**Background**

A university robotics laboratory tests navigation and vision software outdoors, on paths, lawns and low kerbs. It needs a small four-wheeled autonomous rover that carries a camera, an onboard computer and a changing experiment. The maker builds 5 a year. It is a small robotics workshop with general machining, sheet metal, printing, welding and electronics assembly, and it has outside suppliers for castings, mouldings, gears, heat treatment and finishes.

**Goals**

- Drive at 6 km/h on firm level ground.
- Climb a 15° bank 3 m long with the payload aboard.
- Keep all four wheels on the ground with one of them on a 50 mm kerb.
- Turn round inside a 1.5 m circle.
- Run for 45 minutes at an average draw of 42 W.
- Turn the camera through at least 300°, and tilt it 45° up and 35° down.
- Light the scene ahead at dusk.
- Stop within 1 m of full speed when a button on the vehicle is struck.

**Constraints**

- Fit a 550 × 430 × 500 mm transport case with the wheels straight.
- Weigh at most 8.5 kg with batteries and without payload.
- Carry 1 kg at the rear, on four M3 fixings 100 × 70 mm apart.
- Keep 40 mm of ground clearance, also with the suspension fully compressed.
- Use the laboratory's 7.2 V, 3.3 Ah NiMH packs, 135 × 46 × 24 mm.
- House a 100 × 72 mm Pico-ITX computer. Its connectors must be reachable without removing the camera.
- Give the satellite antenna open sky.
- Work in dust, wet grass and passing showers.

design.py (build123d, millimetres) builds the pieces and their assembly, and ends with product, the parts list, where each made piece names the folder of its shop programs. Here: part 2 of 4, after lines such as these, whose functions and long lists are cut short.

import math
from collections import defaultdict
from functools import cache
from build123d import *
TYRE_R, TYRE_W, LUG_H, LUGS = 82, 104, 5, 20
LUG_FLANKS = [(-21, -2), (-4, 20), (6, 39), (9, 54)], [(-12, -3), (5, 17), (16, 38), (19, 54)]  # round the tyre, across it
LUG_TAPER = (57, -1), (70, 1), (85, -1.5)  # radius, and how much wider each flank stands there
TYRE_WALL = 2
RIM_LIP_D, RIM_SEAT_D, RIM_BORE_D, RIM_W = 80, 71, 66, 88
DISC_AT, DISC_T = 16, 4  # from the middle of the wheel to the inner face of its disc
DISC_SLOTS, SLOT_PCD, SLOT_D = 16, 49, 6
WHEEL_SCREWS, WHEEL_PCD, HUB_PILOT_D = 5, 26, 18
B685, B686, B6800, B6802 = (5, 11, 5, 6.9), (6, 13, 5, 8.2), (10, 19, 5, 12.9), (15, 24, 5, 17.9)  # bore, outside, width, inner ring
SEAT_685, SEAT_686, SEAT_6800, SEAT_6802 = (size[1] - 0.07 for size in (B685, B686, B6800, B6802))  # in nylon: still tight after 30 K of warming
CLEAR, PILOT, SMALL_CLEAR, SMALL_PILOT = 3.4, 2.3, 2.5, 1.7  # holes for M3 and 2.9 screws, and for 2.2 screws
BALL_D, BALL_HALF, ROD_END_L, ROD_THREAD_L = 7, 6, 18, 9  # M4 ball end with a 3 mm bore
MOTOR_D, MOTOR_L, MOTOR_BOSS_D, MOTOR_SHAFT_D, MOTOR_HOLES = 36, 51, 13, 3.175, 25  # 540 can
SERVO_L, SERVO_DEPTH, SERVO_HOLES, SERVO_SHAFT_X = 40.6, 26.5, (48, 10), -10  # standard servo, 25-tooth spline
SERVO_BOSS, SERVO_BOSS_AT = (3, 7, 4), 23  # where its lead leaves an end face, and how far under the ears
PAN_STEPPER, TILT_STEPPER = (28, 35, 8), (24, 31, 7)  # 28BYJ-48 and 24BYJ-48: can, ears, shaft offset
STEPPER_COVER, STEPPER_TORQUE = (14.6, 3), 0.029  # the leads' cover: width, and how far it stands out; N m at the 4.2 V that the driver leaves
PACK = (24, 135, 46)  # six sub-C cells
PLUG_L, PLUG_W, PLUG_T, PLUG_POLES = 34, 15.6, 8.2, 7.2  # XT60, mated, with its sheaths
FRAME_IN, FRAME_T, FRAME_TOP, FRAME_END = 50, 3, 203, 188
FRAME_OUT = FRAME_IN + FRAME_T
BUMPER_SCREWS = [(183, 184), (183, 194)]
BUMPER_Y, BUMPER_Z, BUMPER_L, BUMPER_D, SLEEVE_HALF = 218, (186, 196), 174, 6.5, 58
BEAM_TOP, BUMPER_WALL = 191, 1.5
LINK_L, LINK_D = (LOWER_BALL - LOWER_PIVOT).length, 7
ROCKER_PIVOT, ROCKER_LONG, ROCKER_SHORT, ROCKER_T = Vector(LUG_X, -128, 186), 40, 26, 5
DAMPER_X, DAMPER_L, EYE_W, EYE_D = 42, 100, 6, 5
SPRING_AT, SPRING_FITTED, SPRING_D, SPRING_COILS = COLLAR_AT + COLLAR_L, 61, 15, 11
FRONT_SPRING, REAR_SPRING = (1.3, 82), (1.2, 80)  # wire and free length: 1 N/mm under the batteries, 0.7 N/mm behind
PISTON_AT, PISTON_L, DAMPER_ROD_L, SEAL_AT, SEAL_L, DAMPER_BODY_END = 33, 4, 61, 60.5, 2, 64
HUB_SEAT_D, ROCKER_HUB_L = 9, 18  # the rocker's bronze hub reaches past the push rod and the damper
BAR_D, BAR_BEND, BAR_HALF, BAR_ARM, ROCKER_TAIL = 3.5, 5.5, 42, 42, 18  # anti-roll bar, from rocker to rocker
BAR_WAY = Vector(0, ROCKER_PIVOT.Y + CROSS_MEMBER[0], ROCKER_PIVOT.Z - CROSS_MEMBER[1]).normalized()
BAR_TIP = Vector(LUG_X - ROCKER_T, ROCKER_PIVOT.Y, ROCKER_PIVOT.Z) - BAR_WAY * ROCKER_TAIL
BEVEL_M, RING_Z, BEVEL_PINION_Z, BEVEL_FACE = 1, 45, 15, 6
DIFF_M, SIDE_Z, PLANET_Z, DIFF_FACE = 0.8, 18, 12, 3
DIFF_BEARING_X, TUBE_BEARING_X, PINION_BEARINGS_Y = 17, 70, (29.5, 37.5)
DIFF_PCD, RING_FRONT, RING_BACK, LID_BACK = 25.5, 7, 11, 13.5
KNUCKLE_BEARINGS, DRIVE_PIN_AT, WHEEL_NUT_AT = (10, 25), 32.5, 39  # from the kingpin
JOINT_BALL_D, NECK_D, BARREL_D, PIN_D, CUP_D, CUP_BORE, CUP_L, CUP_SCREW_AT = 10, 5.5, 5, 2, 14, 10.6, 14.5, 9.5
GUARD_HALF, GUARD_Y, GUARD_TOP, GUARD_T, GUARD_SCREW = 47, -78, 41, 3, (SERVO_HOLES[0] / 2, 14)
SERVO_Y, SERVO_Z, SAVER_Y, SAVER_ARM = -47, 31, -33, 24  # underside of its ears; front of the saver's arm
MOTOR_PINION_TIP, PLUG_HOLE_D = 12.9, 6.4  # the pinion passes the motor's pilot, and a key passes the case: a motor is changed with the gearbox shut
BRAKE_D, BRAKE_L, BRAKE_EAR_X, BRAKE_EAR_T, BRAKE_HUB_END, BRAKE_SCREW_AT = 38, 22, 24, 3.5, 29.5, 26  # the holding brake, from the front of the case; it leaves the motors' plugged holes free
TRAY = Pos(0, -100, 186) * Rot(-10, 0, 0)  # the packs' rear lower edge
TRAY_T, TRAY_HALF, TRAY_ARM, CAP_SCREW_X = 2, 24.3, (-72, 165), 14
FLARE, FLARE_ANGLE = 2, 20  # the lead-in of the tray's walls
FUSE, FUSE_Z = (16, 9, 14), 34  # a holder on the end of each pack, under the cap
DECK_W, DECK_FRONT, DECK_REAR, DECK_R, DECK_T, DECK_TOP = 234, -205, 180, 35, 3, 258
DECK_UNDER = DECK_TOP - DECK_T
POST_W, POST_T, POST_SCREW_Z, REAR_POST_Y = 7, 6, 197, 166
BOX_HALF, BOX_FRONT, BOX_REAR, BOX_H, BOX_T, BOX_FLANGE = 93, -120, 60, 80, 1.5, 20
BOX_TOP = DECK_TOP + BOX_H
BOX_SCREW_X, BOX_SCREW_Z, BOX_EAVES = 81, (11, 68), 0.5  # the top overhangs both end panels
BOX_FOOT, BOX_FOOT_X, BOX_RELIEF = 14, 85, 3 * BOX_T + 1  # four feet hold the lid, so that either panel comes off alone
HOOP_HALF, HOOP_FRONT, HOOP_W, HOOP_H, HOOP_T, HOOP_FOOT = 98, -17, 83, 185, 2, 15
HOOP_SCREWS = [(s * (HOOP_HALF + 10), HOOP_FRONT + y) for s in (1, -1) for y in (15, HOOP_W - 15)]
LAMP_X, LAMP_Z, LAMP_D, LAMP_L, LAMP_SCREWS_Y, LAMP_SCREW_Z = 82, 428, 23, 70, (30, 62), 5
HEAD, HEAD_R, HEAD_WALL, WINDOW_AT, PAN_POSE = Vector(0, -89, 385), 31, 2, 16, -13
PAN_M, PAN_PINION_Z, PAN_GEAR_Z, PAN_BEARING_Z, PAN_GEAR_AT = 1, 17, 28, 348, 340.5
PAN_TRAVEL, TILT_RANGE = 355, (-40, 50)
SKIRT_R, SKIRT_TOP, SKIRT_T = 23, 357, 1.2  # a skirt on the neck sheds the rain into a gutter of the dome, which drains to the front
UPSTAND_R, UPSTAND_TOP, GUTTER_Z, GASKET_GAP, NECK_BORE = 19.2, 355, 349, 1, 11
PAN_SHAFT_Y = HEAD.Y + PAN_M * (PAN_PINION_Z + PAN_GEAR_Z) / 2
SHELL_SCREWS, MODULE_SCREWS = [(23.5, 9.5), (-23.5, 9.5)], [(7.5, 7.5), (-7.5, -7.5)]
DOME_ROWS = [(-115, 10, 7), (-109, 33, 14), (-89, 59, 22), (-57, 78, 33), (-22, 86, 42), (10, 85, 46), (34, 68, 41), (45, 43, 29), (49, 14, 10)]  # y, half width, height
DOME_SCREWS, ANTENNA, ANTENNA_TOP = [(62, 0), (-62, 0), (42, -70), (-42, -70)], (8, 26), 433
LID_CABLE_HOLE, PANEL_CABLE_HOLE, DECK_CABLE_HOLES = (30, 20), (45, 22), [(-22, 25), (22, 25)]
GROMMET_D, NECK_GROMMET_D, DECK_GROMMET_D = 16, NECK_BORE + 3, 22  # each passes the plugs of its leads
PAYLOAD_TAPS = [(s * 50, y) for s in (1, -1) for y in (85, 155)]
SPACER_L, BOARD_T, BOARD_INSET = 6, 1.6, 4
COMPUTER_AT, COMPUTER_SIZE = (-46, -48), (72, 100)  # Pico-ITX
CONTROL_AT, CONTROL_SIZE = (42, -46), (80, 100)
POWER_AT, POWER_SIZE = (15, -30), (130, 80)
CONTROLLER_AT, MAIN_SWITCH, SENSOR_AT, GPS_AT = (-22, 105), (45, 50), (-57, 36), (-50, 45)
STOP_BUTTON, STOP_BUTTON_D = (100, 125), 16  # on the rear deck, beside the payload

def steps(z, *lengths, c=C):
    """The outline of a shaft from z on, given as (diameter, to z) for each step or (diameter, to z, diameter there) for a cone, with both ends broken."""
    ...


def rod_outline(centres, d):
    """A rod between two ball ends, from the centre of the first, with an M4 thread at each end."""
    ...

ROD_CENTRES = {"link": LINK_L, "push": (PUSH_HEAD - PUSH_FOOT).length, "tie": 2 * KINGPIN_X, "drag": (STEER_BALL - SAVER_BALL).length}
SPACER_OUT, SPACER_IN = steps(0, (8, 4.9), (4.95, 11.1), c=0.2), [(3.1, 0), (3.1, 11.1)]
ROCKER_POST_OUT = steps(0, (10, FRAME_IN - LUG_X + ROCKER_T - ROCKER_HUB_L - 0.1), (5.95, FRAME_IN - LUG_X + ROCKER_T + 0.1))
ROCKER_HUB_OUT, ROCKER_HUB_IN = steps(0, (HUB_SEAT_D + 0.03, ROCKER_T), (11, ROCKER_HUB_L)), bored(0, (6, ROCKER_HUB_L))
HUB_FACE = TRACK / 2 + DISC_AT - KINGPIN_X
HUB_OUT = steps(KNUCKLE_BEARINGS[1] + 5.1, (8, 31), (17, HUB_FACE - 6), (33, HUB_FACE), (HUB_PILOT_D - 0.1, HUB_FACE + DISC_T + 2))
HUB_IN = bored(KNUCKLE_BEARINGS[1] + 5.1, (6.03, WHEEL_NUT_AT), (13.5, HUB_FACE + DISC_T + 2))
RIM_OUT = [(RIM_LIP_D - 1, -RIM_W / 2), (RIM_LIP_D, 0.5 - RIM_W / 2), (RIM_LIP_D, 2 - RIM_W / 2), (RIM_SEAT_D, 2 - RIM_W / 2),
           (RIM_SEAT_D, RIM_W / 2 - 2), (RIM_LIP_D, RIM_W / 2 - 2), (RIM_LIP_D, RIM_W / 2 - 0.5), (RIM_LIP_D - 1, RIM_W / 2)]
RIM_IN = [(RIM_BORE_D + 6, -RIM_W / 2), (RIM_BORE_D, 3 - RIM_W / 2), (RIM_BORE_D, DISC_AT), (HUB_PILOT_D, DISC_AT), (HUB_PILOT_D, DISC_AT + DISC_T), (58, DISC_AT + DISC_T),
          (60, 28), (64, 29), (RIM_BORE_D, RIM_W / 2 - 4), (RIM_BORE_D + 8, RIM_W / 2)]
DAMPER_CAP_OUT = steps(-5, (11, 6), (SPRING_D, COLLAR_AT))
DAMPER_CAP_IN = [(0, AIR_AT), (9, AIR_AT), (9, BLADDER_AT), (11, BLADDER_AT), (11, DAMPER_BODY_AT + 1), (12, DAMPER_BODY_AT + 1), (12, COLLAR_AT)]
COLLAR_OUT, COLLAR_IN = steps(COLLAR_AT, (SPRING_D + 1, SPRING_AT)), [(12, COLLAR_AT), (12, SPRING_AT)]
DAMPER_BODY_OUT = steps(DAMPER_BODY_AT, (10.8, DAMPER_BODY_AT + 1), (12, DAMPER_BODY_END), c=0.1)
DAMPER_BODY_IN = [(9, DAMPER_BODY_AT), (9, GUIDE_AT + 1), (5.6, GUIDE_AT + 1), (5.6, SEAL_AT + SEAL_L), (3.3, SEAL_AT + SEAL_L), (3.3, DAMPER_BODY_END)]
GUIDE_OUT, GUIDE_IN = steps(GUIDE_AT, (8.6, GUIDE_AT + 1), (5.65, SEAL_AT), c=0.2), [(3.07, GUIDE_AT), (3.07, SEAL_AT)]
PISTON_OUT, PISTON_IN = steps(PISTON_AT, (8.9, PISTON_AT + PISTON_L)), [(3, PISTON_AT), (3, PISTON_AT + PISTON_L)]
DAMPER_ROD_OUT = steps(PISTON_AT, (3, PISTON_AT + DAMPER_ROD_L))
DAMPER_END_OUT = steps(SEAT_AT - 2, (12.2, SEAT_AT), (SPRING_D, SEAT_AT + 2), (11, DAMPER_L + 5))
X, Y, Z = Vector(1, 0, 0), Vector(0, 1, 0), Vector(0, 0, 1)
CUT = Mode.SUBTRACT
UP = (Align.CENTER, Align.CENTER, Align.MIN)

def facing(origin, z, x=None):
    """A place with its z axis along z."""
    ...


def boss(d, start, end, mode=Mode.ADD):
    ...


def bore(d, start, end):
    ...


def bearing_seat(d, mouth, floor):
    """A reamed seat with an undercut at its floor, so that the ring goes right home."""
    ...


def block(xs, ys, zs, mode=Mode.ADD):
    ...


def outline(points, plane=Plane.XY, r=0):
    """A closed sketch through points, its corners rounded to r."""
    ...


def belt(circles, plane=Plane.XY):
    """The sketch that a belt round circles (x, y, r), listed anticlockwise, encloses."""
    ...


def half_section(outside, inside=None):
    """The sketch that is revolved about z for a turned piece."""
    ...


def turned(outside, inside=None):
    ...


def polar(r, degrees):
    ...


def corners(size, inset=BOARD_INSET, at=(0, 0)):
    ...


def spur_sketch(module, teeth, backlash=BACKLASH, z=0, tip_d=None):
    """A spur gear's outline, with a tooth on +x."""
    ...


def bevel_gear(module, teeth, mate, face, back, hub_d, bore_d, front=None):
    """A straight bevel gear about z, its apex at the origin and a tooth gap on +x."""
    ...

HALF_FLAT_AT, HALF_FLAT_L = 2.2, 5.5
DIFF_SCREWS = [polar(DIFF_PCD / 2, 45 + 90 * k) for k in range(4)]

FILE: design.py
@cache
def make_servo_post():
    """Its notch clears the boss of the servo's lead"""
    back, half = GUARD_Y + GUARD_T, (SERVO_HOLES[0] - SERVO_L) / 2 - 0.4
    with BuildPart() as post:
        extrude(outline([(back, GUARD_SCREW[1] - 4), (back + 12, GUARD_SCREW[1] - 4), (SERVO_Y, SERVO_Z - 9), (SERVO_Y, SERVO_Z + 9), (back, SERVO_Z + 9)], Plane.YZ, r=1), half, both=True)
        block((-half, half), (back, SERVO_Y - SERVO_BOSS_AT + SERVO_BOSS[2]), (SERVO_Z - SERVO_BOSS[1] / 2 - 1, SERVO_Z + SERVO_BOSS[1] / 2 + 1), CUT)
        bore(PILOT, (0, back, GUARD_SCREW[1]), (0, back + 12, GUARD_SCREW[1]))
        for s in (1, -1):
            bore(PILOT, (0, SERVO_Y, SERVO_Z + s * SERVO_HOLES[1] / 2), (0, SERVO_Y - 12, SERVO_Z + s * SERVO_HOLES[1] / 2))
    return post.part


# ---------------------------------------------------------------- Wheels, about z, the outer side up
HUB_SCREWS = [polar(WHEEL_PCD / 2, 360 * k / WHEEL_SCREWS) for k in range(WHEEL_SCREWS)]
RIM_SLOTS = [polar(SLOT_PCD / 2, 360 * k / DISC_SLOTS) for k in range(DISC_SLOTS)]


@cache
def make_wheel_hub():
    with BuildPart() as hub:
        revolve(half_section(HUB_OUT, HUB_IN), Axis.Z)
        block((-1.05, 1.05), (-10, 10), (HUB_OUT[0][1], DRIVE_PIN_AT + PIN_D / 2), CUT)
        for x, y in HUB_SCREWS:
            bore(3, (x, y, HUB_FACE - 6), (x, y, HUB_FACE))
    return hub.part


@cache
def make_rim():
    with BuildPart() as rim:
        revolve(half_section(RIM_OUT, RIM_IN), Axis.Z)
        for d, holes in ((CLEAR, HUB_SCREWS), (SLOT_D, RIM_SLOTS)):
            for x, y in holes:
                bore(d, (x, y, DISC_AT), (x, y, DISC_AT + DISC_T))
    return rim.part


# ---------------------------------------------------------------- Suspension
@cache
def make_link():
    return turned(rod_outline(ROD_CENTRES["link"], LINK_D))


@cache
def make_push_rod():
    return turned(rod_outline(ROD_CENTRES["push"], 4))


@cache
def make_tie_rod():
    return turned(rod_outline(ROD_CENTRES["tie"], 4))


@cache
def make_drag_link():
    return turned(rod_outline(ROD_CENTRES["drag"], 4))


ROCKER_TAPS = [(ROCKER_LONG, 0), (0, ROCKER_SHORT)]
TAIL_HOLE, TAIL_HOLE_D = (BAR_WAY.Y * ROCKER_TAIL, -BAR_WAY.Z * ROCKER_TAIL), BAR_D + 0.1


@cache
def make_rocker():
    with BuildPart() as rocker:
        with BuildSketch():
            add(belt([(0, 0, 8), (ROCKER_LONG, 0, 4.5), (0, ROCKER_SHORT, 4.5)]))
            add(belt([(0, 0, 8), (*TAIL_HOLE, 4.5)]))
            add(outline([(7, 3), (28, 3), (7, 16.5)], r=2.5), mode=CUT)
            Circle(HUB_SEAT_D / 2, mode=CUT)
            with Locations(TAIL_HOLE):
                Circle(TAIL_HOLE_D / 2, mode=CUT)
            with Locations(*ROCKER_TAPS):
                Circle(1.5, mode=CUT)
        extrude(amount=ROCKER_T)
    return rocker.part


@cache
def make_rocker_hub():
    """Pressed into the rocker up to its shoulder; it turns on the post, greased"""
    return turned(ROCKER_HUB_OUT, ROCKER_HUB_IN)


@cache
def make_rocker_post():
    end = ROCKER_POST_OUT[-1][1]
    with BuildPart() as post:
        revolve(half_section(ROCKER_POST_OUT), Axis.Z)
        bore(3, (0, 0, 0), (0, 0, end))
    return post.part


def with_eye(part, z, flats):
    """A damper's end with two flats and its eye at z."""
    with BuildPart() as end:
        add(part)
        for s in (1, -1):
            block((s * EYE_W / 2, s * 8), (-8, 8), flats, CUT)
        bore(EYE_D, (-8, 0, z), (8, 0, z))
    return end.part


CAP_FLATS, END_FLATS, END_THREAD_L = (-5, 5), (DAMPER_L - 5, DAMPER_L + 5), 11


@cache
def make_damper_cap():
    return with_eye(turned(DAMPER_CAP_OUT, DAMPER_CAP_IN), 0, CAP_FLATS)


@cache
def make_damper_end():
    start = DAMPER_END_OUT[0][1]
    return with_eye(turned(DAMPER_END_OUT, [(3, start), (3, start + END_THREAD_L), (0, start + END_THREAD_L)]), DAMPER_L, END_FLATS)


@cache
def make_damper_body():
    return turned(DAMPER_BODY_OUT, DAMPER_BODY_IN)


@cache
def make_spring_collar():
    return turned(COLLAR_OUT, COLLAR_IN)


@cache
def make_rod_guide():
    """Goes in from the oil's side, behind the seal: oil and piston press it onto its shoulder"""
    return turned(GUIDE_OUT, GUIDE_IN)


BLEED_HOLES, BLEED_D = [(3, 0), (-3, 0)], 1


@cache
def make_piston():
    with BuildPart() as piston:
        revolve(half_section(PISTON_OUT, PISTON_IN), Axis.Z)
        for x, y in BLEED_HOLES:
            bore(BLEED_D, (x, y, PISTON_AT), (x, y, PISTON_AT + PISTON_L))
    return piston.part


@cache
def make_damper_rod():
    return turned(DAMPER_ROD_OUT)


@cache
def make_damper_bush():
    return turned(SPACER_OUT, SPACER_IN)


@cache
def make_front_spring():
    return ring(SPRING_D - 2 * FRONT_SPRING[0], SPRING_D, SPRING_FITTED)


@cache
def make_rear_spring():
    return ring(SPRING_D - 2 * REAR_SPRING[0], SPRING_D, SPRING_FITTED)


BAR_SIDE = [BAR_TIP, Vector(BAR_HALF, BAR_TIP.Y, BAR_TIP.Z), Vector(BAR_HALF, BAR_TIP.Y, BAR_TIP.Z) - BAR_WAY * BAR_ARM]
BAR_PATH = BAR_SIDE + [Vector(-p.X, p.Y, p.Z) for p in BAR_SIDE[::-1]]


@cache
def make_anti_roll_bar():
    """Keeps the tall body upright: the springs alone, 84 apart, would not"""
    with BuildPart() as bar:
        with BuildLine() as path:
            FilletPolyline(*BAR_PATH, radius=BAR_BEND)
        with BuildSketch(Plane(BAR_TIP, z_dir=X)):
            Circle(BAR_D / 2)
        sweep(path=path.line)
    return bar.part


# ---------------------------------------------------------------- Battery holder
@cache
def make_battery_tray():
    outer, length, height = TRAY_HALF + TRAY_T, PACK[1], PACK[2] + 0.3
    arm = (TRAY.inverse() * Pos(0, *TRAY_ARM)).position
    foot = TRAY.inverse() * Pos(0, -BUMPER_SCREWS[0][0], BEAM_TOP)
    run, rail_end = FLARE / math.tan(math.radians(FLARE_ANGLE)), -length + 14
    lip = lambda at, edge: [(at, edge), (at + FLARE, edge - run), (at + FLARE + TRAY_T - 0.4, edge - run), (at + TRAY_T, edge + 1), (at, edge + 1)]
    with BuildPart() as tray:
        block((-outer, outer), (-length, TRAY_T), (-TRAY_T, 0))
        block((-outer, outer), (0.3, 0.3 + TRAY_T), (-TRAY_T, height + TRAY_T))
        block((-outer, outer), (-5, 1), (height, height + TRAY_T))
        extrude(outline([(y, z) for z, y in lip(height, -5)], Plane.YZ), outer, both=True)
        for s in (1, -1):
            extrude(outline([(1, 0), (1, 30), (-10, 30), (-10, 7), (rail_end, 7), (rail_end, 0)], Plane.YZ.offset(s * (TRAY_HALF + TRAY_T / 2))), TRAY_T / 2, both=True)
            for edge, low, high in ((-10, 7, 30), (rail_end, 0, 7)):  # the wall and the rail are flared
                extrude(outline([(s * x, y) for x, y in lip(TRAY_HALF, edge)], Plane.XY.offset(low)), high - low)
            extrude(belt([(arm.Y, arm.Z, 4), (-2, -4, 4)], Plane.YZ.offset(s * 20)), 3, both=True)
            block((s * CAP_SCREW_X - 4, s * CAP_SCREW_X + 4), (-length, -length + 12), (-7, 0))
        boss(9, (-FRAME_IN, arm.Y, arm.Z), (FRAME_IN, arm.Y, arm.Z))
        with Locations(foot):
            Cylinder(3.6, 10.5, align=UP)
            Cylinder(PILOT / 2, 10.5, align=UP, mode=CUT)
        for s in (1, -1):
            bore(PILOT, (s * FRAME_IN, arm.Y, arm.Z), (s * (FRAME_IN - 12), arm.Y, arm.Z))
            bore(PILOT, (s * CAP_SCREW_X, -length, -3.5), (s * CAP_SCREW_X, -length + 12, -3.5))
    return tray.part


LEAD_X, LEAD_Z = 11, 30


@cache
def make_battery_cap():
    """Shuts the packs in at the front and covers their fuses; their leads and plugs pass through it."""
    outer, end, height = TRAY_HALF + TRAY_T, -PACK[1], PACK[2] + 0.3
    room = end - FUSE[1] - 1
    with BuildPart() as cap:
        block((-outer, outer), (room - 2, end + 8), (-7, height + TRAY_T))
        fillet(cap.edges().filter_by(Axis.Y), 2)
        block((-outer, outer), (room - 2, end - 3), (-7, 3), CUT)
        block((-4, 4), (room - 4, room), (3, height + TRAY_T))
        block((-TRAY_HALF, TRAY_HALF), (end - 0.3, end + 8), (0, height), CUT)
        block((-outer, outer), (end, end + 8), (-7, 0.3), CUT)
        for s in (1, -1):
            block((s * 2.5, s * TRAY_HALF), (room, end), (5, height), CUT)
            bore(CLEAR, (s * CAP_SCREW_X, end - 3, -3.5), (s * CAP_SCREW_X, end, -3.5))
            extrude(belt([(s * LEAD_X, LEAD_Z + z, 5.5) for z in (-4, 4)], Plane.XZ.offset(-room)), 3, both=True, mode=CUT)
    return cap.part


# ---------------------------------------------------------------- Deck, box and hoop
POST_HOLES = [(0, ROCKER_PIVOT.Z), (0, POST_SCREW_Z)]
POST_RAKE = REAR_POST_Y + ROCKER_PIVOT.Y


def deck_post(rake):
    knee, neck = POST_SCREW_Z + 4, DECK_UNDER - 9
    side = [(0, ROCKER_PIVOT.Z - 4.5), (0, knee), (rake, neck), (rake, DECK_UNDER)] if rake else [(0, ROCKER_PIVOT.Z - 4.5), (0, DECK_UNDER)]
    with BuildPart() as post:
        with BuildSketch():
            add(outline([(y + POST_W / 2 + 0.5, z) for y, z in side] + [(y - POST_W / 2 - 0.5, z) for y, z in side[::-1]], r=1))
            with Locations(*POST_HOLES):
                Circle(CLEAR / 2, mode=CUT)
        extrude(amount=POST_T)
        bore(3, (rake, DECK_UNDER, POST_T / 2), (rake, DECK_UNDER - 7, POST_T / 2))
    return post.part


@cache
def make_front_post():
    return deck_post(0)


@cache
def make_rear_post():
    return deck_post(POST_RAKE)


POST_TOPS = [(s * (FRAME_OUT + POST_T / 2), y) for y in (ROCKER_PIVOT.Y, REAR_POST_Y) for s in (1, -1)]
BOX_FEET = [(s * BOX_FOOT_X, y + inward * (BOX_RELIEF + BOX_FOOT / 2)) for y, inward in ((BOX_FRONT, 1), (BOX_REAR, -1)) for s in (1, -1)]
BOARD_HOLES = {name: corners(size, at=at) for name, size, at in (("computer", COMPUTER_SIZE, COMPUTER_AT), ("control", CONTROL_SIZE, CONTROL_AT), ("power", POWER_SIZE, POWER_AT))}
DECK_TAPS = PAYLOAD_TAPS + HOOP_SCREWS + [hole for holes in BOARD_HOLES.values() for hole in holes]


@cache
def make_deck():
    with BuildPart() as deck:
        with BuildSketch():
            with Locations((0, (DECK_FRONT + DECK_REAR) / 2)):
                RectangleRounded(DECK_W, DECK_REAR - DECK_FRONT, DECK_R)
            for d, holes in ((CLEAR, POST_TOPS + BOX_FEET), (3, DECK_TAPS), (DECK_GROMMET_D, DECK_CABLE_HOLES), (STOP_BUTTON_D + 0.2, [STOP_BUTTON])):
                with Locations(*holes):
                    Circle(d / 2, mode=CUT)
        extrude(amount=DECK_T)
    return deck.part


def folded(points, t, plane=Plane.XY):
    """The section of a folded sheet, from the corners of its middle line; the inside radius is one thickness."""
    with BuildSketch(plane) as sketch:
        with BuildLine():
            FilletPolyline(*points, radius=1.5 * t)
            offset(amount=t / 2, side=Side.BOTH, kind=Kind.INTERSECTION)
        make_face()
        for end, inner in ((points[0], points[1]), (points[-1], points[-2])):  # square ends
            with Locations(Location(end, (Vector(end) - Vector(inner)).get_signed_angle(X, Z) * -1)):
                Rectangle(t, 1.2 * t, align=(Align.MIN, Align.CENTER), mode=CUT)
    return sketch.sketch


PAN_EARS = [(s * PAN_STEPPER[1] / 2, PAN_SHAFT_Y + PAN_STEPPER[2]) for s in (1, -1)]
LID_HOLES = [(CLEAR, DOME_SCREWS + PAN_EARS), (9.3, [(0, PAN_SHAFT_Y)]), (NECK_GROMMET_D, [(HEAD.X, HEAD.Y)]), (GROMMET_D, [LID_CABLE_HOLE])]
FLANGE_SPAN = (4, BOX_H - 5)


@cache
def make_box_lid():
    """Top and both sides, with a flange at each upright edge and a foot under it; z = 0 is the deck."""
    t = BOX_T
    x, front, rear = BOX_HALF - t / 2, BOX_FRONT + 1.5 * t, BOX_REAR - 1.5 * t
    with BuildPart() as lid:
        extrude(folded([(-x, 0), (-x, BOX_H - t / 2), (x, BOX_H - t / 2), (x, 0)], t, Plane.XZ.offset(-BOX_REAR - BOX_EAVES)), BOX_REAR - BOX_FRONT + 2 * BOX_EAVES)
        for s in (1, -1):
            for y, inward in ((BOX_FRONT, 1), (BOX_REAR, -1)):  # reliefs for the bends of the flanges and the feet
                block((s * (BOX_HALF - 2 * t - 1), s * (BOX_HALF + 1)), (y - inward, y + inward * BOX_RELIEF), (0, BOX_H), CUT)
                block((s * (BOX_HALF - t), s * BOX_HALF), (y, y + inward * (BOX_RELIEF + BOX_FOOT + t)), (0, FLANGE_SPAN[0]), CUT)
            tip = s * (BOX_HALF - BOX_FLANGE)
            extrude(folded([(tip, front), (s * x, front), (s * x, rear), (tip, rear)], t, Plane.XY.offset(FLANGE_SPAN[0])), FLANGE_SPAN[1] - FLANGE_SPAN[0])
            for z in BOX_SCREW_Z:
                bore(4.2, (s * BOX_SCREW_X, BOX_FRONT, z), (s * BOX_SCREW_X, BOX_REAR, z))
        for hx, hy in BOX_FEET:
            s = math.copysign(1, hx)
            extrude(folded([(s * x, 10), (s * x, t / 2), (hx - s * BOX_FOOT / 2, t / 2)], t, Plane.XZ.offset(-hy)), BOX_FOOT / 2, both=True)
            bore(4.2, (hx, hy, 0), (hx, hy, t))
        for d, holes in LID_HOLES:
            for hx, hy in holes:
                bore(d, (hx, hy, BOX_H - t), (hx, hy, BOX_H))
    return lid.part


VENTS_Z, VENT_ENDS = (22, 30, 38, 46, 54, 62), (-55, 5)


def box_panel(rear):
    """A flat end of the box, under the lid's eaves; z = 0 is its inner face and y = 0 the deck."""
    with BuildPart() as panel:
        with BuildSketch():
            with Locations((0, (BOX_H - BOX_T) / 2)):
                RectangleRounded(2 * BOX_HALF, BOX_H - BOX_T - 0.6, 2)
            with Locations(*((s * BOX_SCREW_X, z) for s in (1, -1) for z in BOX_SCREW_Z)):
                Circle(CLEAR / 2 + 0.2, mode=CUT)
            if rear:
                for d, at in ((6.2, MAIN_SWITCH), (GROMMET_D, PANEL_CABLE_HOLE)):
                    with Locations(at):
                        Circle(d / 2, mode=CUT)
                with Locations(*((sum(VENT_ENDS) / 2, z) for z in VENTS_Z)):
                    SlotCenterToCenter(VENT_ENDS[1] - VENT_ENDS[0], 3, mode=CUT)
        extrude(amount=BOX_T)
    return panel.part


@cache
def make_front_panel():
    return box_panel(False)


@cache
def make_rear_panel():
    return box_panel(True)


LAMP_SCREWS = [(s, HOOP_FRONT + y, LAMP_Z + LAMP_SCREW_Z) for s in (1, -1) for y in LAMP_SCREWS_Y]  # side, y, z


@cache
def make_hoop():
    t = HOOP_T
    side = [(HOOP_HALF + HOOP_FOOT, t / 2), (HOOP_HALF - t / 2, t / 2), (HOOP_HALF - t / 2, HOOP_H - t / 2)]
    with BuildPart() as hoop:
        extrude(folded(side + [(-x, z) for x, z in side[::-1]], t, Plane.XZ.offset(-HOOP_FRONT - HOOP_W)), HOOP_W)
        for x, y in HOOP_SCREWS:
            bore(4, (x, y, 0), (x, y, t))
        for s, y, z in LAMP_SCREWS:
            bore(CLEAR, (s * HOOP_HALF, y, z - DECK_TOP), (s * (HOOP_HALF - t), y, z - DECK_TOP))
    return hoop.part


@cache
def make_lamp_holder():
    """Screwed to a leg of the hoop; the lamp's axis is y. Turned over, it fits the other leg by its other two holes."""
    pad = HOOP_HALF - HOOP_T - LAMP_X
    with BuildPart() as holder:
        boss(LAMP_D + 2.6, (0, 0, 0), (0, LAMP_L, 0))
        fillet(holder.edges().sort_by(Axis.Y)[-1], 3)
        block((0, pad), (LAMP_SCREWS_Y[0] - 4, LAMP_SCREWS_Y[1] + 4), (-LAMP_SCREW_Z - 3.5, LAMP_SCREW_Z + 3.5))
        bore(LAMP_D + 0.2, (0, 0, 0), (0, 4, 0))
        bore(LAMP_D - 3, (0, 0, 0), (0, LAMP_SCREWS_Y[0] - 6, 0))
        bore(10, (0, 0, 0), (0, LAMP_L, 0))
        for y in LAMP_SCREWS_Y:
            for s in (1, -1):
                bore(PILOT, (pad, y, s * LAMP_SCREW_Z), (pad - 8.5, y, s * LAMP_SCREW_Z))
    return holder.part


# ---------------------------------------------------------------- Camera
@cache
def dome_body(wall=0):
    """Whole ellipses lofted from front to rear."""
    last = len(DOME_ROWS) - 1
    sections = []
    for k, (y, half, high) in enumerate(DOME_ROWS):
        inward = wall * (1 + 1.5 * (k in (1, last - 1)))
        with BuildSketch(Plane.XZ.offset(-y - wall * ((k == 0) - (k == last)))) as section:
            Ellipse(half - inward, high - inward * high / max(half, high) ** 1 * (half / high if k not in (1, last - 1) else 1.3))
        sections.append(section.sketch)
    with BuildPart() as body:
        loft(sections)
    return body.part


ANTENNA_SEAT, DOME_WALL = 44, 2.5
PAN_KEEPERS = [(HEAD.X + s * 14.3, HEAD.Y) for s in (1, -1)]  # flanged screws that hold the pan bearing down


def pan_fin(inner, outer, angle, plane):
    """One of the two fins that end the pan: together they fill what its travel leaves of a turn"""
    half = (360 - PAN_TRAVEL) / 4
    return outline([polar(r, angle + s * half) for r, s in ((inner, -1), (outer, -1), (outer, 1), (inner, 1))], plane)


@cache
def make_camera_base():
    """The low dome on the box; z = 0 is the lid."""
    head, floor = HEAD - Z * BOX_TOP, PAN_BEARING_Z - BOX_TOP
    gutter, top = ((head.X, head.Y, z - BOX_TOP) for z in (GUTTER_Z, UPSTAND_TOP))
    with BuildPart() as dome:
        add(dome_body())
        with BuildPart(mode=CUT):
            add(dome_body(DOME_WALL))
            boss(58, (head.X, head.Y, floor - 1), (head.X, head.Y, 50), CUT)
            for x, y in DOME_SCREWS:
                boss(8, (x, y, -1), (x, y, 50), CUT)
            boss(16, (*ANTENNA, ANTENNA_SEAT - 8), (*ANTENNA, 50), CUT)
        split(bisect_by=Plane.XY.offset(GASKET_GAP))
        for x, y in DOME_SCREWS:  # the bosses stand on the lid, and the rim on its gasket
            boss(8, (x, y, 0), (x, y, GASKET_GAP))
        boss(13, (*ANTENNA, ANTENNA_SEAT - 6), (*ANTENNA, ANTENNA_SEAT))
        with Locations(head):
            Sphere(HEAD_R + 1, mode=CUT)
        bore(2 * SKIRT_R + 2, gutter, head)
        boss(2 * UPSTAND_R, gutter, top)
        extrude(pan_fin(UPSTAND_R - 0.5, UPSTAND_R + 1.9, -90, Plane(gutter)), UPSTAND_TOP - GUTTER_Z)
        bearing_seat(SEAT_6802, top, (head.X, head.Y, floor))
        for x, y in PAN_KEEPERS:
            bore(7.6, (x, y, floor + B6802[2]), (x, y, top[2]))
            bore(SMALL_PILOT, (x, y, 0), (x, y, top[2]))
        bore(21, (head.X, head.Y, 0), (head.X, head.Y, floor))
        bore(6.5, (*ANTENNA, 20), (*ANTENNA, 50))
        bore(10, (*ANTENNA, ANTENNA_SEAT), (*ANTENNA, 50))
        for x, y in DOME_SCREWS:
            bore(PILOT, (x, y, 0), (x, y, 11))
    return dome.part


PIVOT_FROM, PIVOT_TO, NECK_SEAT, NECK_FLAT = 13.2, 19.3, B6802[0] + 0.06, 6.8


def head_shell():
    """The whole ball about its centre, with the pockets for the tilt pivots."""
    with BuildPart() as shell:
        Sphere(HEAD_R)
        with BuildPart(mode=CUT):
            Sphere(HEAD_R - HEAD_WALL)
            for s in (1, -1):
                boss(10, (s * PIVOT_FROM, 0, 0), (s * HEAD_R, 0, 0), CUT)
            for x, z in SHELL_SCREWS:
                boss(7, (x, -11, z), (x, HEAD_R, z), CUT)
        block((0, PIVOT_TO), (-2.6, 2.6), (-1.55, 1.55), CUT)
        bore(5.3, (0, 0, 0), (-PIVOT_TO, 0, 0))
    return shell.part


HOME_SWITCH = (4, 3, 1.5)
TILT_BLOCK_HALF, TILT_PEG_D, TILT_PEG_R = 3, 3, 10  # two pegs on the cradle meet the block of the tilt's home switch


@cache
def make_head_back():
    shoulder, foot = PAN_BEARING_Z + B6802[2] - HEAD.Z, PAN_GEAR_AT - HEAD.Z
    with BuildPart() as back:
        add(head_shell())
        split(bisect_by=Plane.ZX)
        top, hem = SKIRT_TOP - HEAD.Z, GUTTER_Z + 1.5 - HEAD.Z
        revolve(outline([(0, top), (SKIRT_R - 1, top), (SKIRT_R, top - 1), (SKIRT_R, hem), (SKIRT_R - 1.4, hem), (SKIRT_R - 1.4, top - SKIRT_T), (0, top - SKIRT_T)], Plane.XZ), Axis.Z)
        extrude(pan_fin(UPSTAND_R + 0.5, SKIRT_R - 1, 90, Plane.XY.offset(hem)), top - SKIRT_T - hem)
        boss(17.5, (0, 0, shoulder), (0, 0, top + 2))  # the collar keeps what comes in at the seam out of the neck
        revolve(half_section(steps(foot, (NECK_SEAT, shoulder))), Axis.Z)
        block((NECK_FLAT, 9), (-8, 8), (foot, PAN_BEARING_Z - HEAD.Z + 0.2), CUT)
        bore(NECK_BORE, (0, 0, foot), (0, 0, -20))
        block((-HEAD_R + 4, -15), (7.5, 13), (-TILT_BLOCK_HALF, TILT_BLOCK_HALF))
        for x, z in SHELL_SCREWS:
            bore(SMALL_CLEAR, (x, 0, z), (x, 4, z))
            bore(4.8, (x, 4, z), (x, HEAD_R, z))
    return back.part


WINDOW_R = math.sqrt(HEAD_R**2 - WINDOW_AT**2)


@cache
def make_head_front():
    with BuildPart() as front:
        add(head_shell())
        split(bisect_by=Plane.XZ)
        boss(2 * WINDOW_R + 1.6, (0, 1.5 - WINDOW_AT, 0), (0, -WINDOW_AT, 0))  # the bead round the window
        bore(2 * WINDOW_R - 4, (0, 3 - WINDOW_AT, 0), (0, -WINDOW_AT, 0))
        block((-HEAD_R, HEAD_R), (-HEAD_R, -WINDOW_AT), (-HEAD_R, HEAD_R), CUT)
        bore(2 * SKIRT_R, (0, 0, -HEAD_R), (0, 0, SKIRT_TOP + 0.5 - HEAD.Z))  # the gap over the skirt drains the head
        for x, z in SHELL_SCREWS:
            bore(SMALL_PILOT, (x, 0, z), (x, -8, z))
    return front.part


TILT_FACE, MODULE_FACE = 9, -11

@cache
def make_tilt_cradle():
    """Holds the camera module in front and the tilt stepper behind"""
    can, ears, off = TILT_STEPPER
    with BuildPart() as cradle:
        boss(can + 4, (-12.9, off, 0), (TILT_FACE - 0.8, off, 0))
        block((-10, TILT_FACE - 0.8), (MODULE_FACE, off), (-10, 10))
        block((-10, 10), (MODULE_FACE, -5.5), (-10, 10))
        boss(5, (-12, 0, 0), (-19, 0, 0))
        clear = math.degrees(math.asin((TILT_BLOCK_HALF + TILT_PEG_D / 2) / TILT_PEG_R))
        for y, z in (polar(TILT_PEG_R, end + math.copysign(clear, end)) for end in TILT_RANGE):
            boss(TILT_PEG_D, (-12, y, z), (-17.5, y, z))
        for s in (1, -1):
            boss(6, (-1, off, s * ears / 2), (TILT_FACE - 0.8, off, s * ears / 2))
        bore(can + 0.4, (-10.3, off, 0), (TILT_FACE + 2, off, 0))
        block((-10.3, TILT_FACE), (off, can), (-STEPPER_COVER[0] / 2 - 0.3, STEPPER_COVER[0] / 2 + 0.3), CUT)
        bore(3.1, (-12.9, 10, 0), (-11.9, 10, 0))
        for s in (1, -1):
            bore(SMALL_PILOT, (TILT_FACE, off, s * ears / 2), (0, off, s * ears / 2))
        for x, z in MODULE_SCREWS:
            bore(SMALL_PILOT, (x, MODULE_FACE, z), (x, MODULE_FACE + 7, z))
    return cradle.part


PAN_GEAR_W, PAN_MAGNET_R = 5.5, 10.8


@cache
def make_pan_gear():
    with BuildPart() as gear:
        extrude(spur_sketch(PAN_M, PAN_GEAR_Z, 0.2), PAN_GEAR_W)
        boss(17.8, (0, 0, 0), (0, 0, PAN_BEARING_Z - PAN_GEAR_AT))
        with BuildSketch():
            Circle(B6802[0] / 2 + 0.1)
            split(bisect_by=Plane.YZ.offset(NECK_FLAT + 0.05), keep=Keep.BOTTOM)
        extrude(amount=10, mode=CUT)
        bore(3.1, (0, -PAN_MAGNET_R, 0), (0, -PAN_MAGNET_R, 1))
    return gear.part


@cache
def make_pan_pinion():
    with BuildPart() as pinion:
        extrude(spur_sketch(PAN_M, PAN_PINION_Z, 0.2), PAN_GEAR_W)
        with BuildSketch():
            Circle(2.5)
            Rectangle(6, 2.94, mode=Mode.INTERSECT)  # tight on the shaft's flats; the dome above shuts it in
        extrude(amount=PAN_GEAR_W, mode=CUT)
    return pinion.part


def bare_board(size):
    with BuildPart() as board:
        with BuildSketch():
            Rectangle(*size)
            with Locations(*corners(size)):
                Circle(1.6, mode=CUT)
        extrude(amount=BOARD_T)
    return board.part


@cache
def make_control_board():
    return bare_board(CONTROL_SIZE)


@cache
def make_power_board():
    return bare_board(POWER_SIZE)


# ---------------------------------------------------------------- Bought parts
@cache
def ring(inside, outside, length):
    with BuildPart() as part:
        Cylinder(outside / 2, length, align=UP)
        Cylinder(inside / 2, length, align=UP, mode=CUT)
    return part.part


def inner_ring(size):
    return ring(size[0], size[3], size[2])


def outer_ring(size):
    return ring(size[3] + 0.1, size[1], size[2])


@cache
def make_screw(kind, length, d=3):
    """ISO 4762 cap, ISO 7380 button and pan-head tapping screws."""
    head_d, head_h, rim_h, crown_r = {"cap": (5.5, 3, 2.7, 3.8), "button": (5.7, 1.65, 0.38, 3.2), "tapping": (1.9 * d, 0.83 * d, 0.58 * d, 1.7 * d)}[kind]
    with BuildPart() as screw:
        Cylinder(head_d / 2, head_h, align=UP)
        with Locations((0, 0, rim_h - math.sqrt(crown_r**2 - head_d**2 / 4))):
            Sphere(crown_r, mode=Mode.INTERSECT)
        boss(d, (0, 0, 0), (0, 0, -length))
        with BuildSketch(Plane.XY.offset(head_h)):
            if kind == "tapping":
                Rectangle(d, d / 4)
                Rectangle(d / 4, d)
            else:
                RegularPolygon(1.25 if kind == "cap" else 1, 6, major_radius=False)
        extrude(amount=-0.55 * head_h, mode=CUT)
    return screw.part


@cache
def make_flange_screw(kind, length, d=3):
    """The same with a washer formed under its head."""
    with BuildPart() as screw:
        add(make_screw(kind, length, d))
        boss(7, (0, 0, 0), (0, 0, 0.6))
    return screw.part


@cache
def make_standoff():
    """Its stud goes into the deck, and the board's screw into it."""
    with BuildPart() as standoff:
        with BuildSketch():
            RegularPolygon(2.75, 6, major_radius=False)
        extrude(amount=SPACER_L)
        boss(3, (0, 0, 0), (0, 0, -DECK_T - 1))
        bore(3, (0, 0, SPACER_L), (0, 0, 1.2))
    return standoff.part


@cache
def make_lock_nut(d):
    flats, hexagon, height = {3: (5.5, 2.4, 4), 5: (8, 4.7, 6.2)}[d]
    with BuildPart() as nut:
        with BuildSketch():
            RegularPolygon(flats / 2, 6, major_radius=False)
        extrude(amount=hexagon)
        Cylinder(0.47 * flats, height, align=UP)
        bore(d, (0, 0, 0), (0, 0, height))
    return nut.part


@cache
def make_pin(d, length):
    return turned(steps(0, (d, length), c=0.2))


@cache
def make_set_screw(length):
    return turned(steps(-length, (3, 0)))


@cache
def make_clinch_nut():
    return turned([(4.2, -0.9), (4.2, 0), (6.3, 0), (6.3, 1.5)], [(3, -0.9), (3, 1.5)])


@cache
def make_o_ring(inside, cord):
    with BuildPart() as seal:
        Torus((inside + cord) / 2, cord / 2)
    return seal.part


@cache
def make_bladder():
    """Its rim seals the cap; its soft cup parts the oil from the air behind it."""
    return turned([(10.8, 0), (10.8, 1.5), (8.4, 1.5), (7.6, 2.5)], [(7.6, 0), (7.6, 1.3), (7, 2.1), (0, 2.1)])


@cache
def make_tube_plug():
    with BuildPart() as plug:
        Sphere(BUMPER_D / 2)
        split(bisect_by=Plane.XY)
        revolve(half_section(steps(-6, (BUMPER_D - 2 * BUMPER_WALL + 0.06, 1))), Axis.Z)
    return plug.part


@cache
def make_dome_gasket():
    """A foam strip stuck round the dome's rim, and squeezed by a third."""
    with BuildPart() as gasket:
        rim = section(dome_body(), Plane.XY.offset(GASKET_GAP), mode=Mode.PRIVATE) - section(dome_body(DOME_WALL), Plane.XY.offset(GASKET_GAP), mode=Mode.PRIVATE)
        extrude(Pos(0, 0, -GASKET_GAP) * rim, 1.5 * GASKET_GAP, Z)
    return gasket.part


@cache
def make_corner_seal():
    """Fills a bend relief in the lid's top corner; the origin is on the side's outer face, level with the top."""
    with BuildPart() as seal:
        Box(2 * BOX_T + 1, BOX_RELIEF - BOX_T, BOX_H - FLANGE_SPAN[1], align=(Align.MAX, Align.CENTER, Align.MAX))
        fillet(seal.edges().filter_by(Axis.Y).group_by(Axis.Z)[-1].sort_by(Axis.X)[-1], 2 * BOX_T)
    return seal.part


def tyre_section(grow=0.0):
    """The carcass from bead to bead, its tread and shoulders grown or shrunk. Its inside is drawn in straight lengths"""
    bead, crown, half = RIM_W / 2 - 2, TYRE_R - LUG_H + grow, TYRE_W / 2 - 1 + min(grow, 1)
    lip, seat_r = bead + min(grow, 0), RIM_SEAT_D / 2 + 0.05
    with BuildSketch(Plane.XZ) as sketch:
        with BuildLine():
            side = [(RIM_LIP_D / 2 + 0.5 - min(grow, 0) / 2, lip), (47 - min(grow, 0) / 2, half - 3), (56, half), (crown - 11, half - 2.5), (crown - 4, half - 12), (crown - 1, 21)]
            (Polyline if grow < 0 else Spline)(*side, (crown, 0), *((r, -z) for r, z in side[::-1]))
            Polyline(side[0], (seat_r, lip), (seat_r, -lip), (side[0][0], -lip))
        make_face()
    return sketch.sketch


@cache
def tyre_room():
    with BuildPart() as room:
        revolve(tyre_section(-TYRE_WALL), Axis.Z)
    return room.part


@cache
def tyre_skin():
    """The solid tyre with its two staggered rows of lugs."""
    with BuildPart() as lug:
        for x, wider in LUG_TAPER:
            with BuildSketch(Plane.YZ.offset(x)):
                with BuildLine():
                    leading, trailing = (Spline([(y + s * wider, z) for y, z in side]) for s, side in zip((-1, 1), LUG_FLANKS))
                    Line(leading @ 0, trailing @ 0)
                    Line(leading @ 1, trailing @ 1)
                make_face()
        loft()
        revolve(tyre_section(LUG_H), Axis.Z, mode=Mode.INTERSECT)
    with BuildPart() as skin:
        revolve(tyre_section(), Axis.Z)
        for s in (1, -1):  # the ring on each side wall
            revolve(outline([(r, s * z) for r, z in ((48.5, 48), (49, 51.4), (50.2, 51.4), (50.7, 49))], Plane.XZ), Axis.Z)
        with PolarLocations(0, LUGS):
            add(lug.part)
        with PolarLocations(0, LUGS, 180 / LUGS):
            add(mirror(lug.part, Plane.XY, mode=Mode.PRIVATE))
    return skin.part


@cache
def make_tyre():
    with BuildPart() as tyre:
        add(tyre_skin())
        add(tyre_room(), mode=CUT)
    return tyre.part


@cache
def make_rod_end():
    """The nylon socket of a ball end: its eye about z, its shank along x."""
    with BuildPart() as end:
        Cylinder(5.2, 3.2)
        with Locations(facing((4, 0, 0), X)):
            Cone(1.5, 3.4, 4, align=UP)
        boss(6.8, (8, 0, 0), (ROD_END_L, 0, 0))
        Sphere(BALL_D / 2 + 0.03, mode=CUT)
        bore(4, (ROD_END_L - ROD_THREAD_L - 0.8, 0, 0), (ROD_END_L, 0, 0))
    return end.part


@cache
def make_rod_ball():
    with BuildPart() as ball:
        Sphere(BALL_D / 2)
        revolve(half_section([(5.4, -BALL_HALF), (4, -4), (4, 4), (5.4, BALL_HALF)]), Axis.Z)
        bore(3.05, (0, 0, -BALL_HALF), (0, 0, BALL_HALF))
    return ball.part


@cache
def make_ring_gear():
    with BuildPart() as gear:
        add(bevel_gear(BEVEL_M, RING_Z, BEVEL_PINION_Z, BEVEL_FACE, RING_BACK, 42, 20, RING_FRONT))
        for x, y in DIFF_SCREWS:
            bore(3.2, (x, y, 0), (x, y, RING_BACK))
    return gear.part


BEVEL_SCREW_AT = 26


@cache
def make_bevel_pinion():
    with BuildPart() as gear:
        add(bevel_gear(BEVEL_M, BEVEL_PINION_Z, RING_Z, BEVEL_FACE, PINION_BEARINGS_Y[0] - 0.7, 11.5, 5.02))
        add(Pos(0, 0, PINION_BEARINGS_Y[0] - 0.7) * ring(5.02, 6.8, 0.7))
        bore(3, (0, 0, BEVEL_SCREW_AT), (7, 0, BEVEL_SCREW_AT))
    return gear.part


@cache
def make_side_gear():
    with BuildPart() as gear:
        add(bevel_gear(DIFF_M, SIDE_Z, PLANET_Z, DIFF_FACE, 7.5, 12, 4))
        with BuildSketch():
            Circle(3.02)
            split(bisect_by=Plane.YZ.offset(HALF_FLAT_AT + 0.02), keep=Keep.BOTTOM)
        extrude(amount=8, mode=CUT)
    return gear.part


@cache
def make_planet_gear():
    return bevel_gear(DIFF_M, PLANET_Z, SIDE_Z, DIFF_FACE, 9.45, 6, 3.05)


@cache
def make_motor():
    """Its face at z = 0; the encoder sits on its tail."""
    with BuildPart() as motor:
        boss(MOTOR_D, (0, 0, 0), (0, 0, -MOTOR_L))
        fillet(motor.edges().filter_by(GeomType.CIRCLE), 1.5)
        boss(MOTOR_BOSS_D, (0, 0, 0), (0, 0, 4))
        boss(16, (0, 0, -MOTOR_L), (0, 0, -MOTOR_L - 9))
        for s in (1, -1):
            block((s * 12.7, s * 13.3), (-2, 2), (-MOTOR_L - 3.5, -MOTOR_L))
            bore(3, (s * MOTOR_HOLES / 2, 0, 0), (s * MOTOR_HOLES / 2, 0, -6))
            block((-6, 6), (s * 16.5, s * 19), (-42, -37), CUT)
        bore(MOTOR_SHAFT_D + 0.05, (0, 0, 4), (0, 0, -MOTOR_L))
        bore(24, (0, 0, -8), (0, 0, -40))
    return motor.part


MOTOR_FLAT = 1.2


@cache
def make_motor_rotor():
    with BuildPart() as rotor:
        boss(MOTOR_SHAFT_D, (0, 0, 17.5), (0, 0, -MOTOR_L + 0.1))
        boss(23, (0, 0, -8.1), (0, 0, -39.9))
        block((MOTOR_FLAT, 2), (-2, 2), (7, 17.5), CUT)
    return rotor.part


@cache
def make_holding_brake():
    """Its mounting face at z = 0; springs clamp the rotor's disc when the coil is dead."""
    with BuildPart() as brake:
        boss(BRAKE_D, (0, 0, 0), (0, 0, BRAKE_L))
        extrude(belt([(s * BRAKE_EAR_X, 0, 4) for s in (1, -1)]), BRAKE_EAR_T)
        bore(10, (0, 0, 0), (0, 0, BRAKE_L))
        bore(32, (0, 0, 4), (0, 0, 7))
        for s in (1, -1):
            bore(CLEAR, (s * BRAKE_EAR_X, 0, 0), (s * BRAKE_EAR_X, 0, BRAKE_EAR_T))
    return brake.part


@cache
def make_brake_rotor():
    with BuildPart() as rotor:
        boss(9, (0, 0, 0.5), (0, 0, BRAKE_L + 0.5))
        boss(30, (0, 0, 4.1), (0, 0, 6.9))
        boss(12, (0, 0, BRAKE_L + 0.5), (0, 0, BRAKE_HUB_END))
        bore(5.02, (0, 0, 0), (0, 0, BRAKE_HUB_END))
        bore(3, (0, 0, BRAKE_SCREW_AT), (7, 0, BRAKE_SCREW_AT))
    return rotor.part


@cache
def make_servo():
    """The underside of its ears at z = 0."""
    with BuildPart() as servo:
        block((-SERVO_L / 2, SERVO_L / 2), (-10, 10), (-SERVO_DEPTH, 8.5))
        fillet(servo.edges().filter_by(Axis.Z), 1.5)
        with Locations(((SERVO_L + SERVO_BOSS[0]) / 2, 0, -SERVO_BOSS_AT)):
            Box(*SERVO_BOSS)
        block((-27.5, 27.5), (-9, 9), (0, 2.5))
        with GridLocations(*SERVO_HOLES, 2, 2):
            Cylinder(2.1, 2.5, align=UP, mode=CUT)
        bore(6.05, (SERVO_SHAFT_X, 0, 0), (SERVO_SHAFT_X, 0, 8.5))
        bore(12, (SERVO_SHAFT_X, 0, 0), (SERVO_SHAFT_X, 0, 3))
    return servo.part


@cache
def make_servo_shaft():
    return turned([(11.8, 0.1), (11.8, 2.9), (6, 2.9), (6, 14)], [(0, 7), (3, 7), (3, 14)])


@cache
def make_servo_saver():
    """On the servo's spline, its arm along x; the spring that gives way in a knock is not drawn"""
    arm = SAVER_Y - SERVO_Y
    with BuildPart() as saver:
        boss(14, (0, 0, 9.5), (0, 0, arm + 3))
        extrude(belt([(0, 0, 6.5), (SAVER_ARM, 0, 4)], Plane.XY.offset(arm)), 3)
        bore(6, (0, 0, 9.5), (0, 0, 14))
        for x in (0, SAVER_ARM):
            bore(3.1, (x, 0, 9), (x, 0, arm + 3))
    return saver.part


@cache
def make_stepper(size):
    """Its face at z = 0, its shaft on the axis, its can toward +y."""
    can, ears, off = size
    with BuildPart() as stepper:
        boss(can, (0, off, 0), (0, off, -19))
        extrude(belt([(s * ears / 2, off, 3.5) for s in (1, -1)]), -0.8)
        block((-STEPPER_COVER[0] / 2, STEPPER_COVER[0] / 2), (off, off + can / 2 + STEPPER_COVER[1]), (-17, -1))
        boss(9, (0, 0, 0), (0, 0, 1.5))
        for s in (1, -1):
            bore(4.2 if size == PAN_STEPPER else 3, (s * ears / 2, off, 0), (s * ears / 2, off, -0.8))
        bore(5.05, (0, 0, 1.5), (0, 0, -6))
        bore(8, (0, 0, -3), (0, 0, -6))
    return stepper.part


@cache
def make_stepper_shaft():
    with BuildPart() as shaft:
        revolve(half_section([(7.8, -5.9), (7.8, -3.1), (5, -3.1), (5, 10)]), Axis.Z)
        for s in (1, -1):
            block((-3, 3), (s * 1.5, s * 3), (4, 10), CUT)
    return shaft.part


@cache
def make_camera_module():
    with BuildPart() as module:
        block((-10, 10), (MODULE_FACE - 1.6, MODULE_FACE), (-10, 10))
        boss(14, (0, MODULE_FACE, 0), (0, -20, 0))
        boss(12, (0, -20, 0), (0, -26, 0))
        bore(7, (0, -25, 0), (0, -26, 0))
        boss(26, (0, -18, 0), (0, -19, 0))  # the ring of infrared lamps round the lens
        for x, z in (polar(10.5, 15 + 30 * k) for k in range(12) if k % 6 != 1):
            boss(3, (x, -19, z), (x, -22.5, z))
        for x, z in MODULE_SCREWS:
            bore(2.4, (x, MODULE_FACE, z), (x, MODULE_FACE - 1.6, z))
            bore(4.8, (x, -18, z), (x, -19, z))
    return module.part


@cache
def make_window():
    with BuildPart() as window:
        Sphere(HEAD_R)
        Sphere(HEAD_R - 1.5, mode=CUT)
        split(bisect_by=Plane.XZ.offset(WINDOW_AT))
    return window.part


@cache
def make_lamp():
    """Seven LEDs in a round cup; the light leaves along -y."""
    with BuildPart() as lamp:
        boss(LAMP_D, (0, 4, 0), (0, -2, 0))
        bore(LAMP_D - 2, (0, 0, 0), (0, -2, 0))
        for x, z in [(0, 0)] + [polar(7, 60 * k) for k in range(6)]:
            boss(5, (x, 0, z), (x, -1.5, z))
            with Locations((x, -1.5, z)):
                Sphere(2.45)
    return lamp.part


@cache
def make_antenna():
    """With its RP-SMA bulkhead socket, whose shoulder is at z = 0."""
    top = ANTENNA_TOP - BOX_TOP - ANTENNA_SEAT
    return turned([(6.35, -11), (6.35, 0), (9, 0), (9, 4), (6.5, 6), (5.8, top - 1.5), (3, top)])


@cache
def make_panel_nut(d, flats=8, height=2):
    with BuildPart() as nut:
        with BuildSketch():
            RegularPolygon(flats / 2, 6, major_radius=False)
            Circle(d / 2, mode=CUT)
        extrude(amount=height)
    return nut.part


@cache
def make_battery():
    width, length, height = PACK
    with BuildPart() as pack:
        with BuildSketch(Plane.XZ):
            with Locations((0, width / 2), (0, height - width / 2)):
                Circle(width / 2)
            with Locations((0, height / 2)):
                Rectangle(width - 1.5, height - width)
        extrude(amount=length)
    return pack.part


@cache
def make_box(x, y, z, r=0):
    """A plain bought unit, standing on z = 0."""
    with BuildPart() as unit:
        Box(x, y, z, align=UP)
        if r:
            fillet(unit.edges().filter_by(Axis.Z), r)
    return unit.part


@cache
def make_battery_plug():
    """Along y, its flat side at z = 0. The pack's plug pulls out of the rover's socket; the two are drawn mated as one"""
    with BuildPart() as plug:
        block((-PLUG_W / 2, PLUG_W / 2), (-PLUG_L / 2, PLUG_L / 2), (0, PLUG_T))
        fillet(plug.edges().filter_by(Axis.Y).group_by(Axis.Z)[-1], 2)
        for y in (5 - PLUG_L / 2, 3, PLUG_L / 2 - 5):  # the seams of the sheaths, and where it parts
            block((-PLUG_W / 2, PLUG_W / 2), (y - 0.2, y + 0.2), (PLUG_T - 0.4, PLUG_T), CUT)
    return plug.part


@cache
def make_speed_controller():
    with BuildPart() as controller:
        block((-19, 19), (-24, 24), (0, 18))
        fillet(controller.edges().filter_by(Axis.Z), 3)
        with Locations((0, 0, 18)):
            with GridLocations(5, 1, 7, 1):
                Box(2, 34, 11, align=UP)
    return controller.part


@cache
def make_computer():
    with BuildPart() as computer:
        add(bare_board(COMPUTER_SIZE))
        block((-20, 20), (-32, 12), (BOARD_T, 6))
        with Locations((0, -10, 6)):
            with GridLocations(5, 1, 8, 1):
                Box(1.6, 44, 12, align=UP)
        for x in (-17, 0, 17):
            block((x - 7.5, x + 7.5), (30, 50), (BOARD_T, 15))
    return computer.part


@cache
def make_grommet(d, t):
    return turned([(d + 4, -1.5), (d + 4, 0), (d, 0), (d, t), (d + 4, t), (d + 4, t + 1.5)], [(d - 3, -1.5), (d - 3, t + 1.5)])


@cache
def make_blanking_plug():
    return turned(steps(-4, (PLUG_HOLE_D + 0.05, 0), (PLUG_HOLE_D + 2, 1)))


@cache
def make_cable_clip():
    """The leads run along y."""
    with BuildPart() as clip:
        block((-5.5, 5.5), (-3, 3), (0, 5.7))
        block((-4.3, 4.3), (-3, 3), (1, 4.8), CUT)
        block((2, 3), (-3, 3), (4, 6), CUT)
    return clip.part


@cache
def make_main_switch():
    with BuildPart() as switch:
        block((-6.5, 6.5), (-4, 4), (-11.5, -BOX_T))
        block((-5, 5), (-0.4, 0.4), (-16, -11.5))
        revolve(half_section([(6, -3), (6, 5), (2.7, 5), (3.2, 14), (2, 14.7)]), Axis.Z)
    return switch.part


STOP_BUTTON_L = 26


@cache
def make_stop_button():
    """A latching mushroom; its head is drawn fast to it"""
    d = STOP_BUTTON_D
    return turned([(d - 1.5, -STOP_BUTTON_L), (d - 1.5, -11), (d, -11), (d, 0), (20, 0), (20, 5), (13, 5), (13, 10), (26, 11), (26, 15), (22, 18), (12, 19.5)])


# ---------------------------------------------------------------- Where every copy sits, in the order of assembly
PLACES, BODIES = defaultdict(list), defaultdict(list, frame=[])
JOINS, JOINTS, LOOPS, COUPLES, STOPS, SPRINGS, DRIVES, WHEELS, MOTORS = ([] for _ in range(9))
SIDES = ((1, "A"), (-1, "B"))  # A is an axle's drag-link side


class Bench:
    """One sub-assembly: it places copies, and notes the steps that build it. Places are given in its own frame."""

    def __init__(self, name, frame=Location()):
        self.name, self.frame, self.steps = name, frame, []

    def point(self, p):
        return [round(v, 4) for v in (self.frame * Pos(p)).position]

    def way(self, v):
        return [round(c, 6) for c in (self.frame * Pos(Vector(v).normalized())).position - self.frame.position]

    def fit(self, piece, place, body="frame"):
        PLACES[piece].append(self.frame * place)
        BODIES[body].append(copy := f"{piece}-{len(PLACES[piece])}")
        return copy

    def step(self, copies, way=None, travel=30, **more):
        self.steps.append({"put": copies, **({"from": self.way(way), "travel": travel} if way else {}), **more})

    def put(self, piece, place, body="frame", way=None, travel=30, join=None, **more):
        copy = self.fit(piece, place, body)
        self.step([copy], way, travel, **more)
        if join:
            JOINS.append([copy, *join])
        return copy

    def add(self, other, way=None, travel=60, **more):
        self.steps.append({"group": other.name, "steps": other.steps})
        self.step(["@" + other.name], way, travel, **more)

    def screw(self, piece, at, out, body="frame", travel=None):
        """A screw, nut or washer that bears on the work at this point and comes from that side."""
        size = piece.split()[-1].split("x")
        return self.put(piece, facing(at, out), body, out, travel or (float(size[1]) + 3 if len(size) > 1 else 8))

    def bearing(self, size, at, axis, inner, outer, way, travel=12):
        """inner and outer: the body that each ring moves with."""
        rings = [self.fit(f"Bearing {size} {part}", facing(at, axis), body) for part, body in (("inner ring", inner), ("outer ring", outer))]
        self.step(rings, way, travel)
        return rings

    def joint(self, name, kind, on, moves, at, axis, **more):
        JOINTS.append({"name": name, "type": kind, "on": on, "moves": moves, "at": self.point(at), "axis": self.way(axis), **more})

    def loop(self, first, second, at, axis, **more):
        LOOPS.append({"between": [first, second], "at": self.point(at), "axis": self.way(axis), **more})


def press(*pairs):
    JOINS.extend([a, b, "press"] for a, b in pairs)


def ball_rod(frame, body, piece, *ends):
    """A rod with a nylon ball end at each end, whose tight thread locks it; an end is (centre, its screw's axis, the body that the screw holds it to)."""
    bench, way = Bench(body, frame), (ends[1][0] - ends[0][0]).normalized()
    rod = bench.put(piece, facing(ends[0][0], way), body)
    for (centre, axis, holder), inward in zip(ends, (way, -way)):
        eye = axis - inward * axis.dot(inward)
        bench.step([bench.fit("Rod end", facing(centre, eye, inward), body), bench.fit("Rod ball", facing(centre, axis), holder)], -inward, 14)
    return bench, rod


def universal(bench, centre, shaft_body, barrel_body, cup_body, barrel_axis, pin_axis):
    """Puts the barrel into a joint ball; gives what pins the cup to it afterwards."""
    bench.put("Barrel", facing(centre, barrel_axis, pin_axis.cross(barrel_axis)), barrel_body, barrel_axis, 12)
    return lambda cup: bench.put("Pin 2x14", facing(centre - pin_axis * CUP_D / 2, pin_axis), cup_body, pin_axis, 16, (cup, "press"))
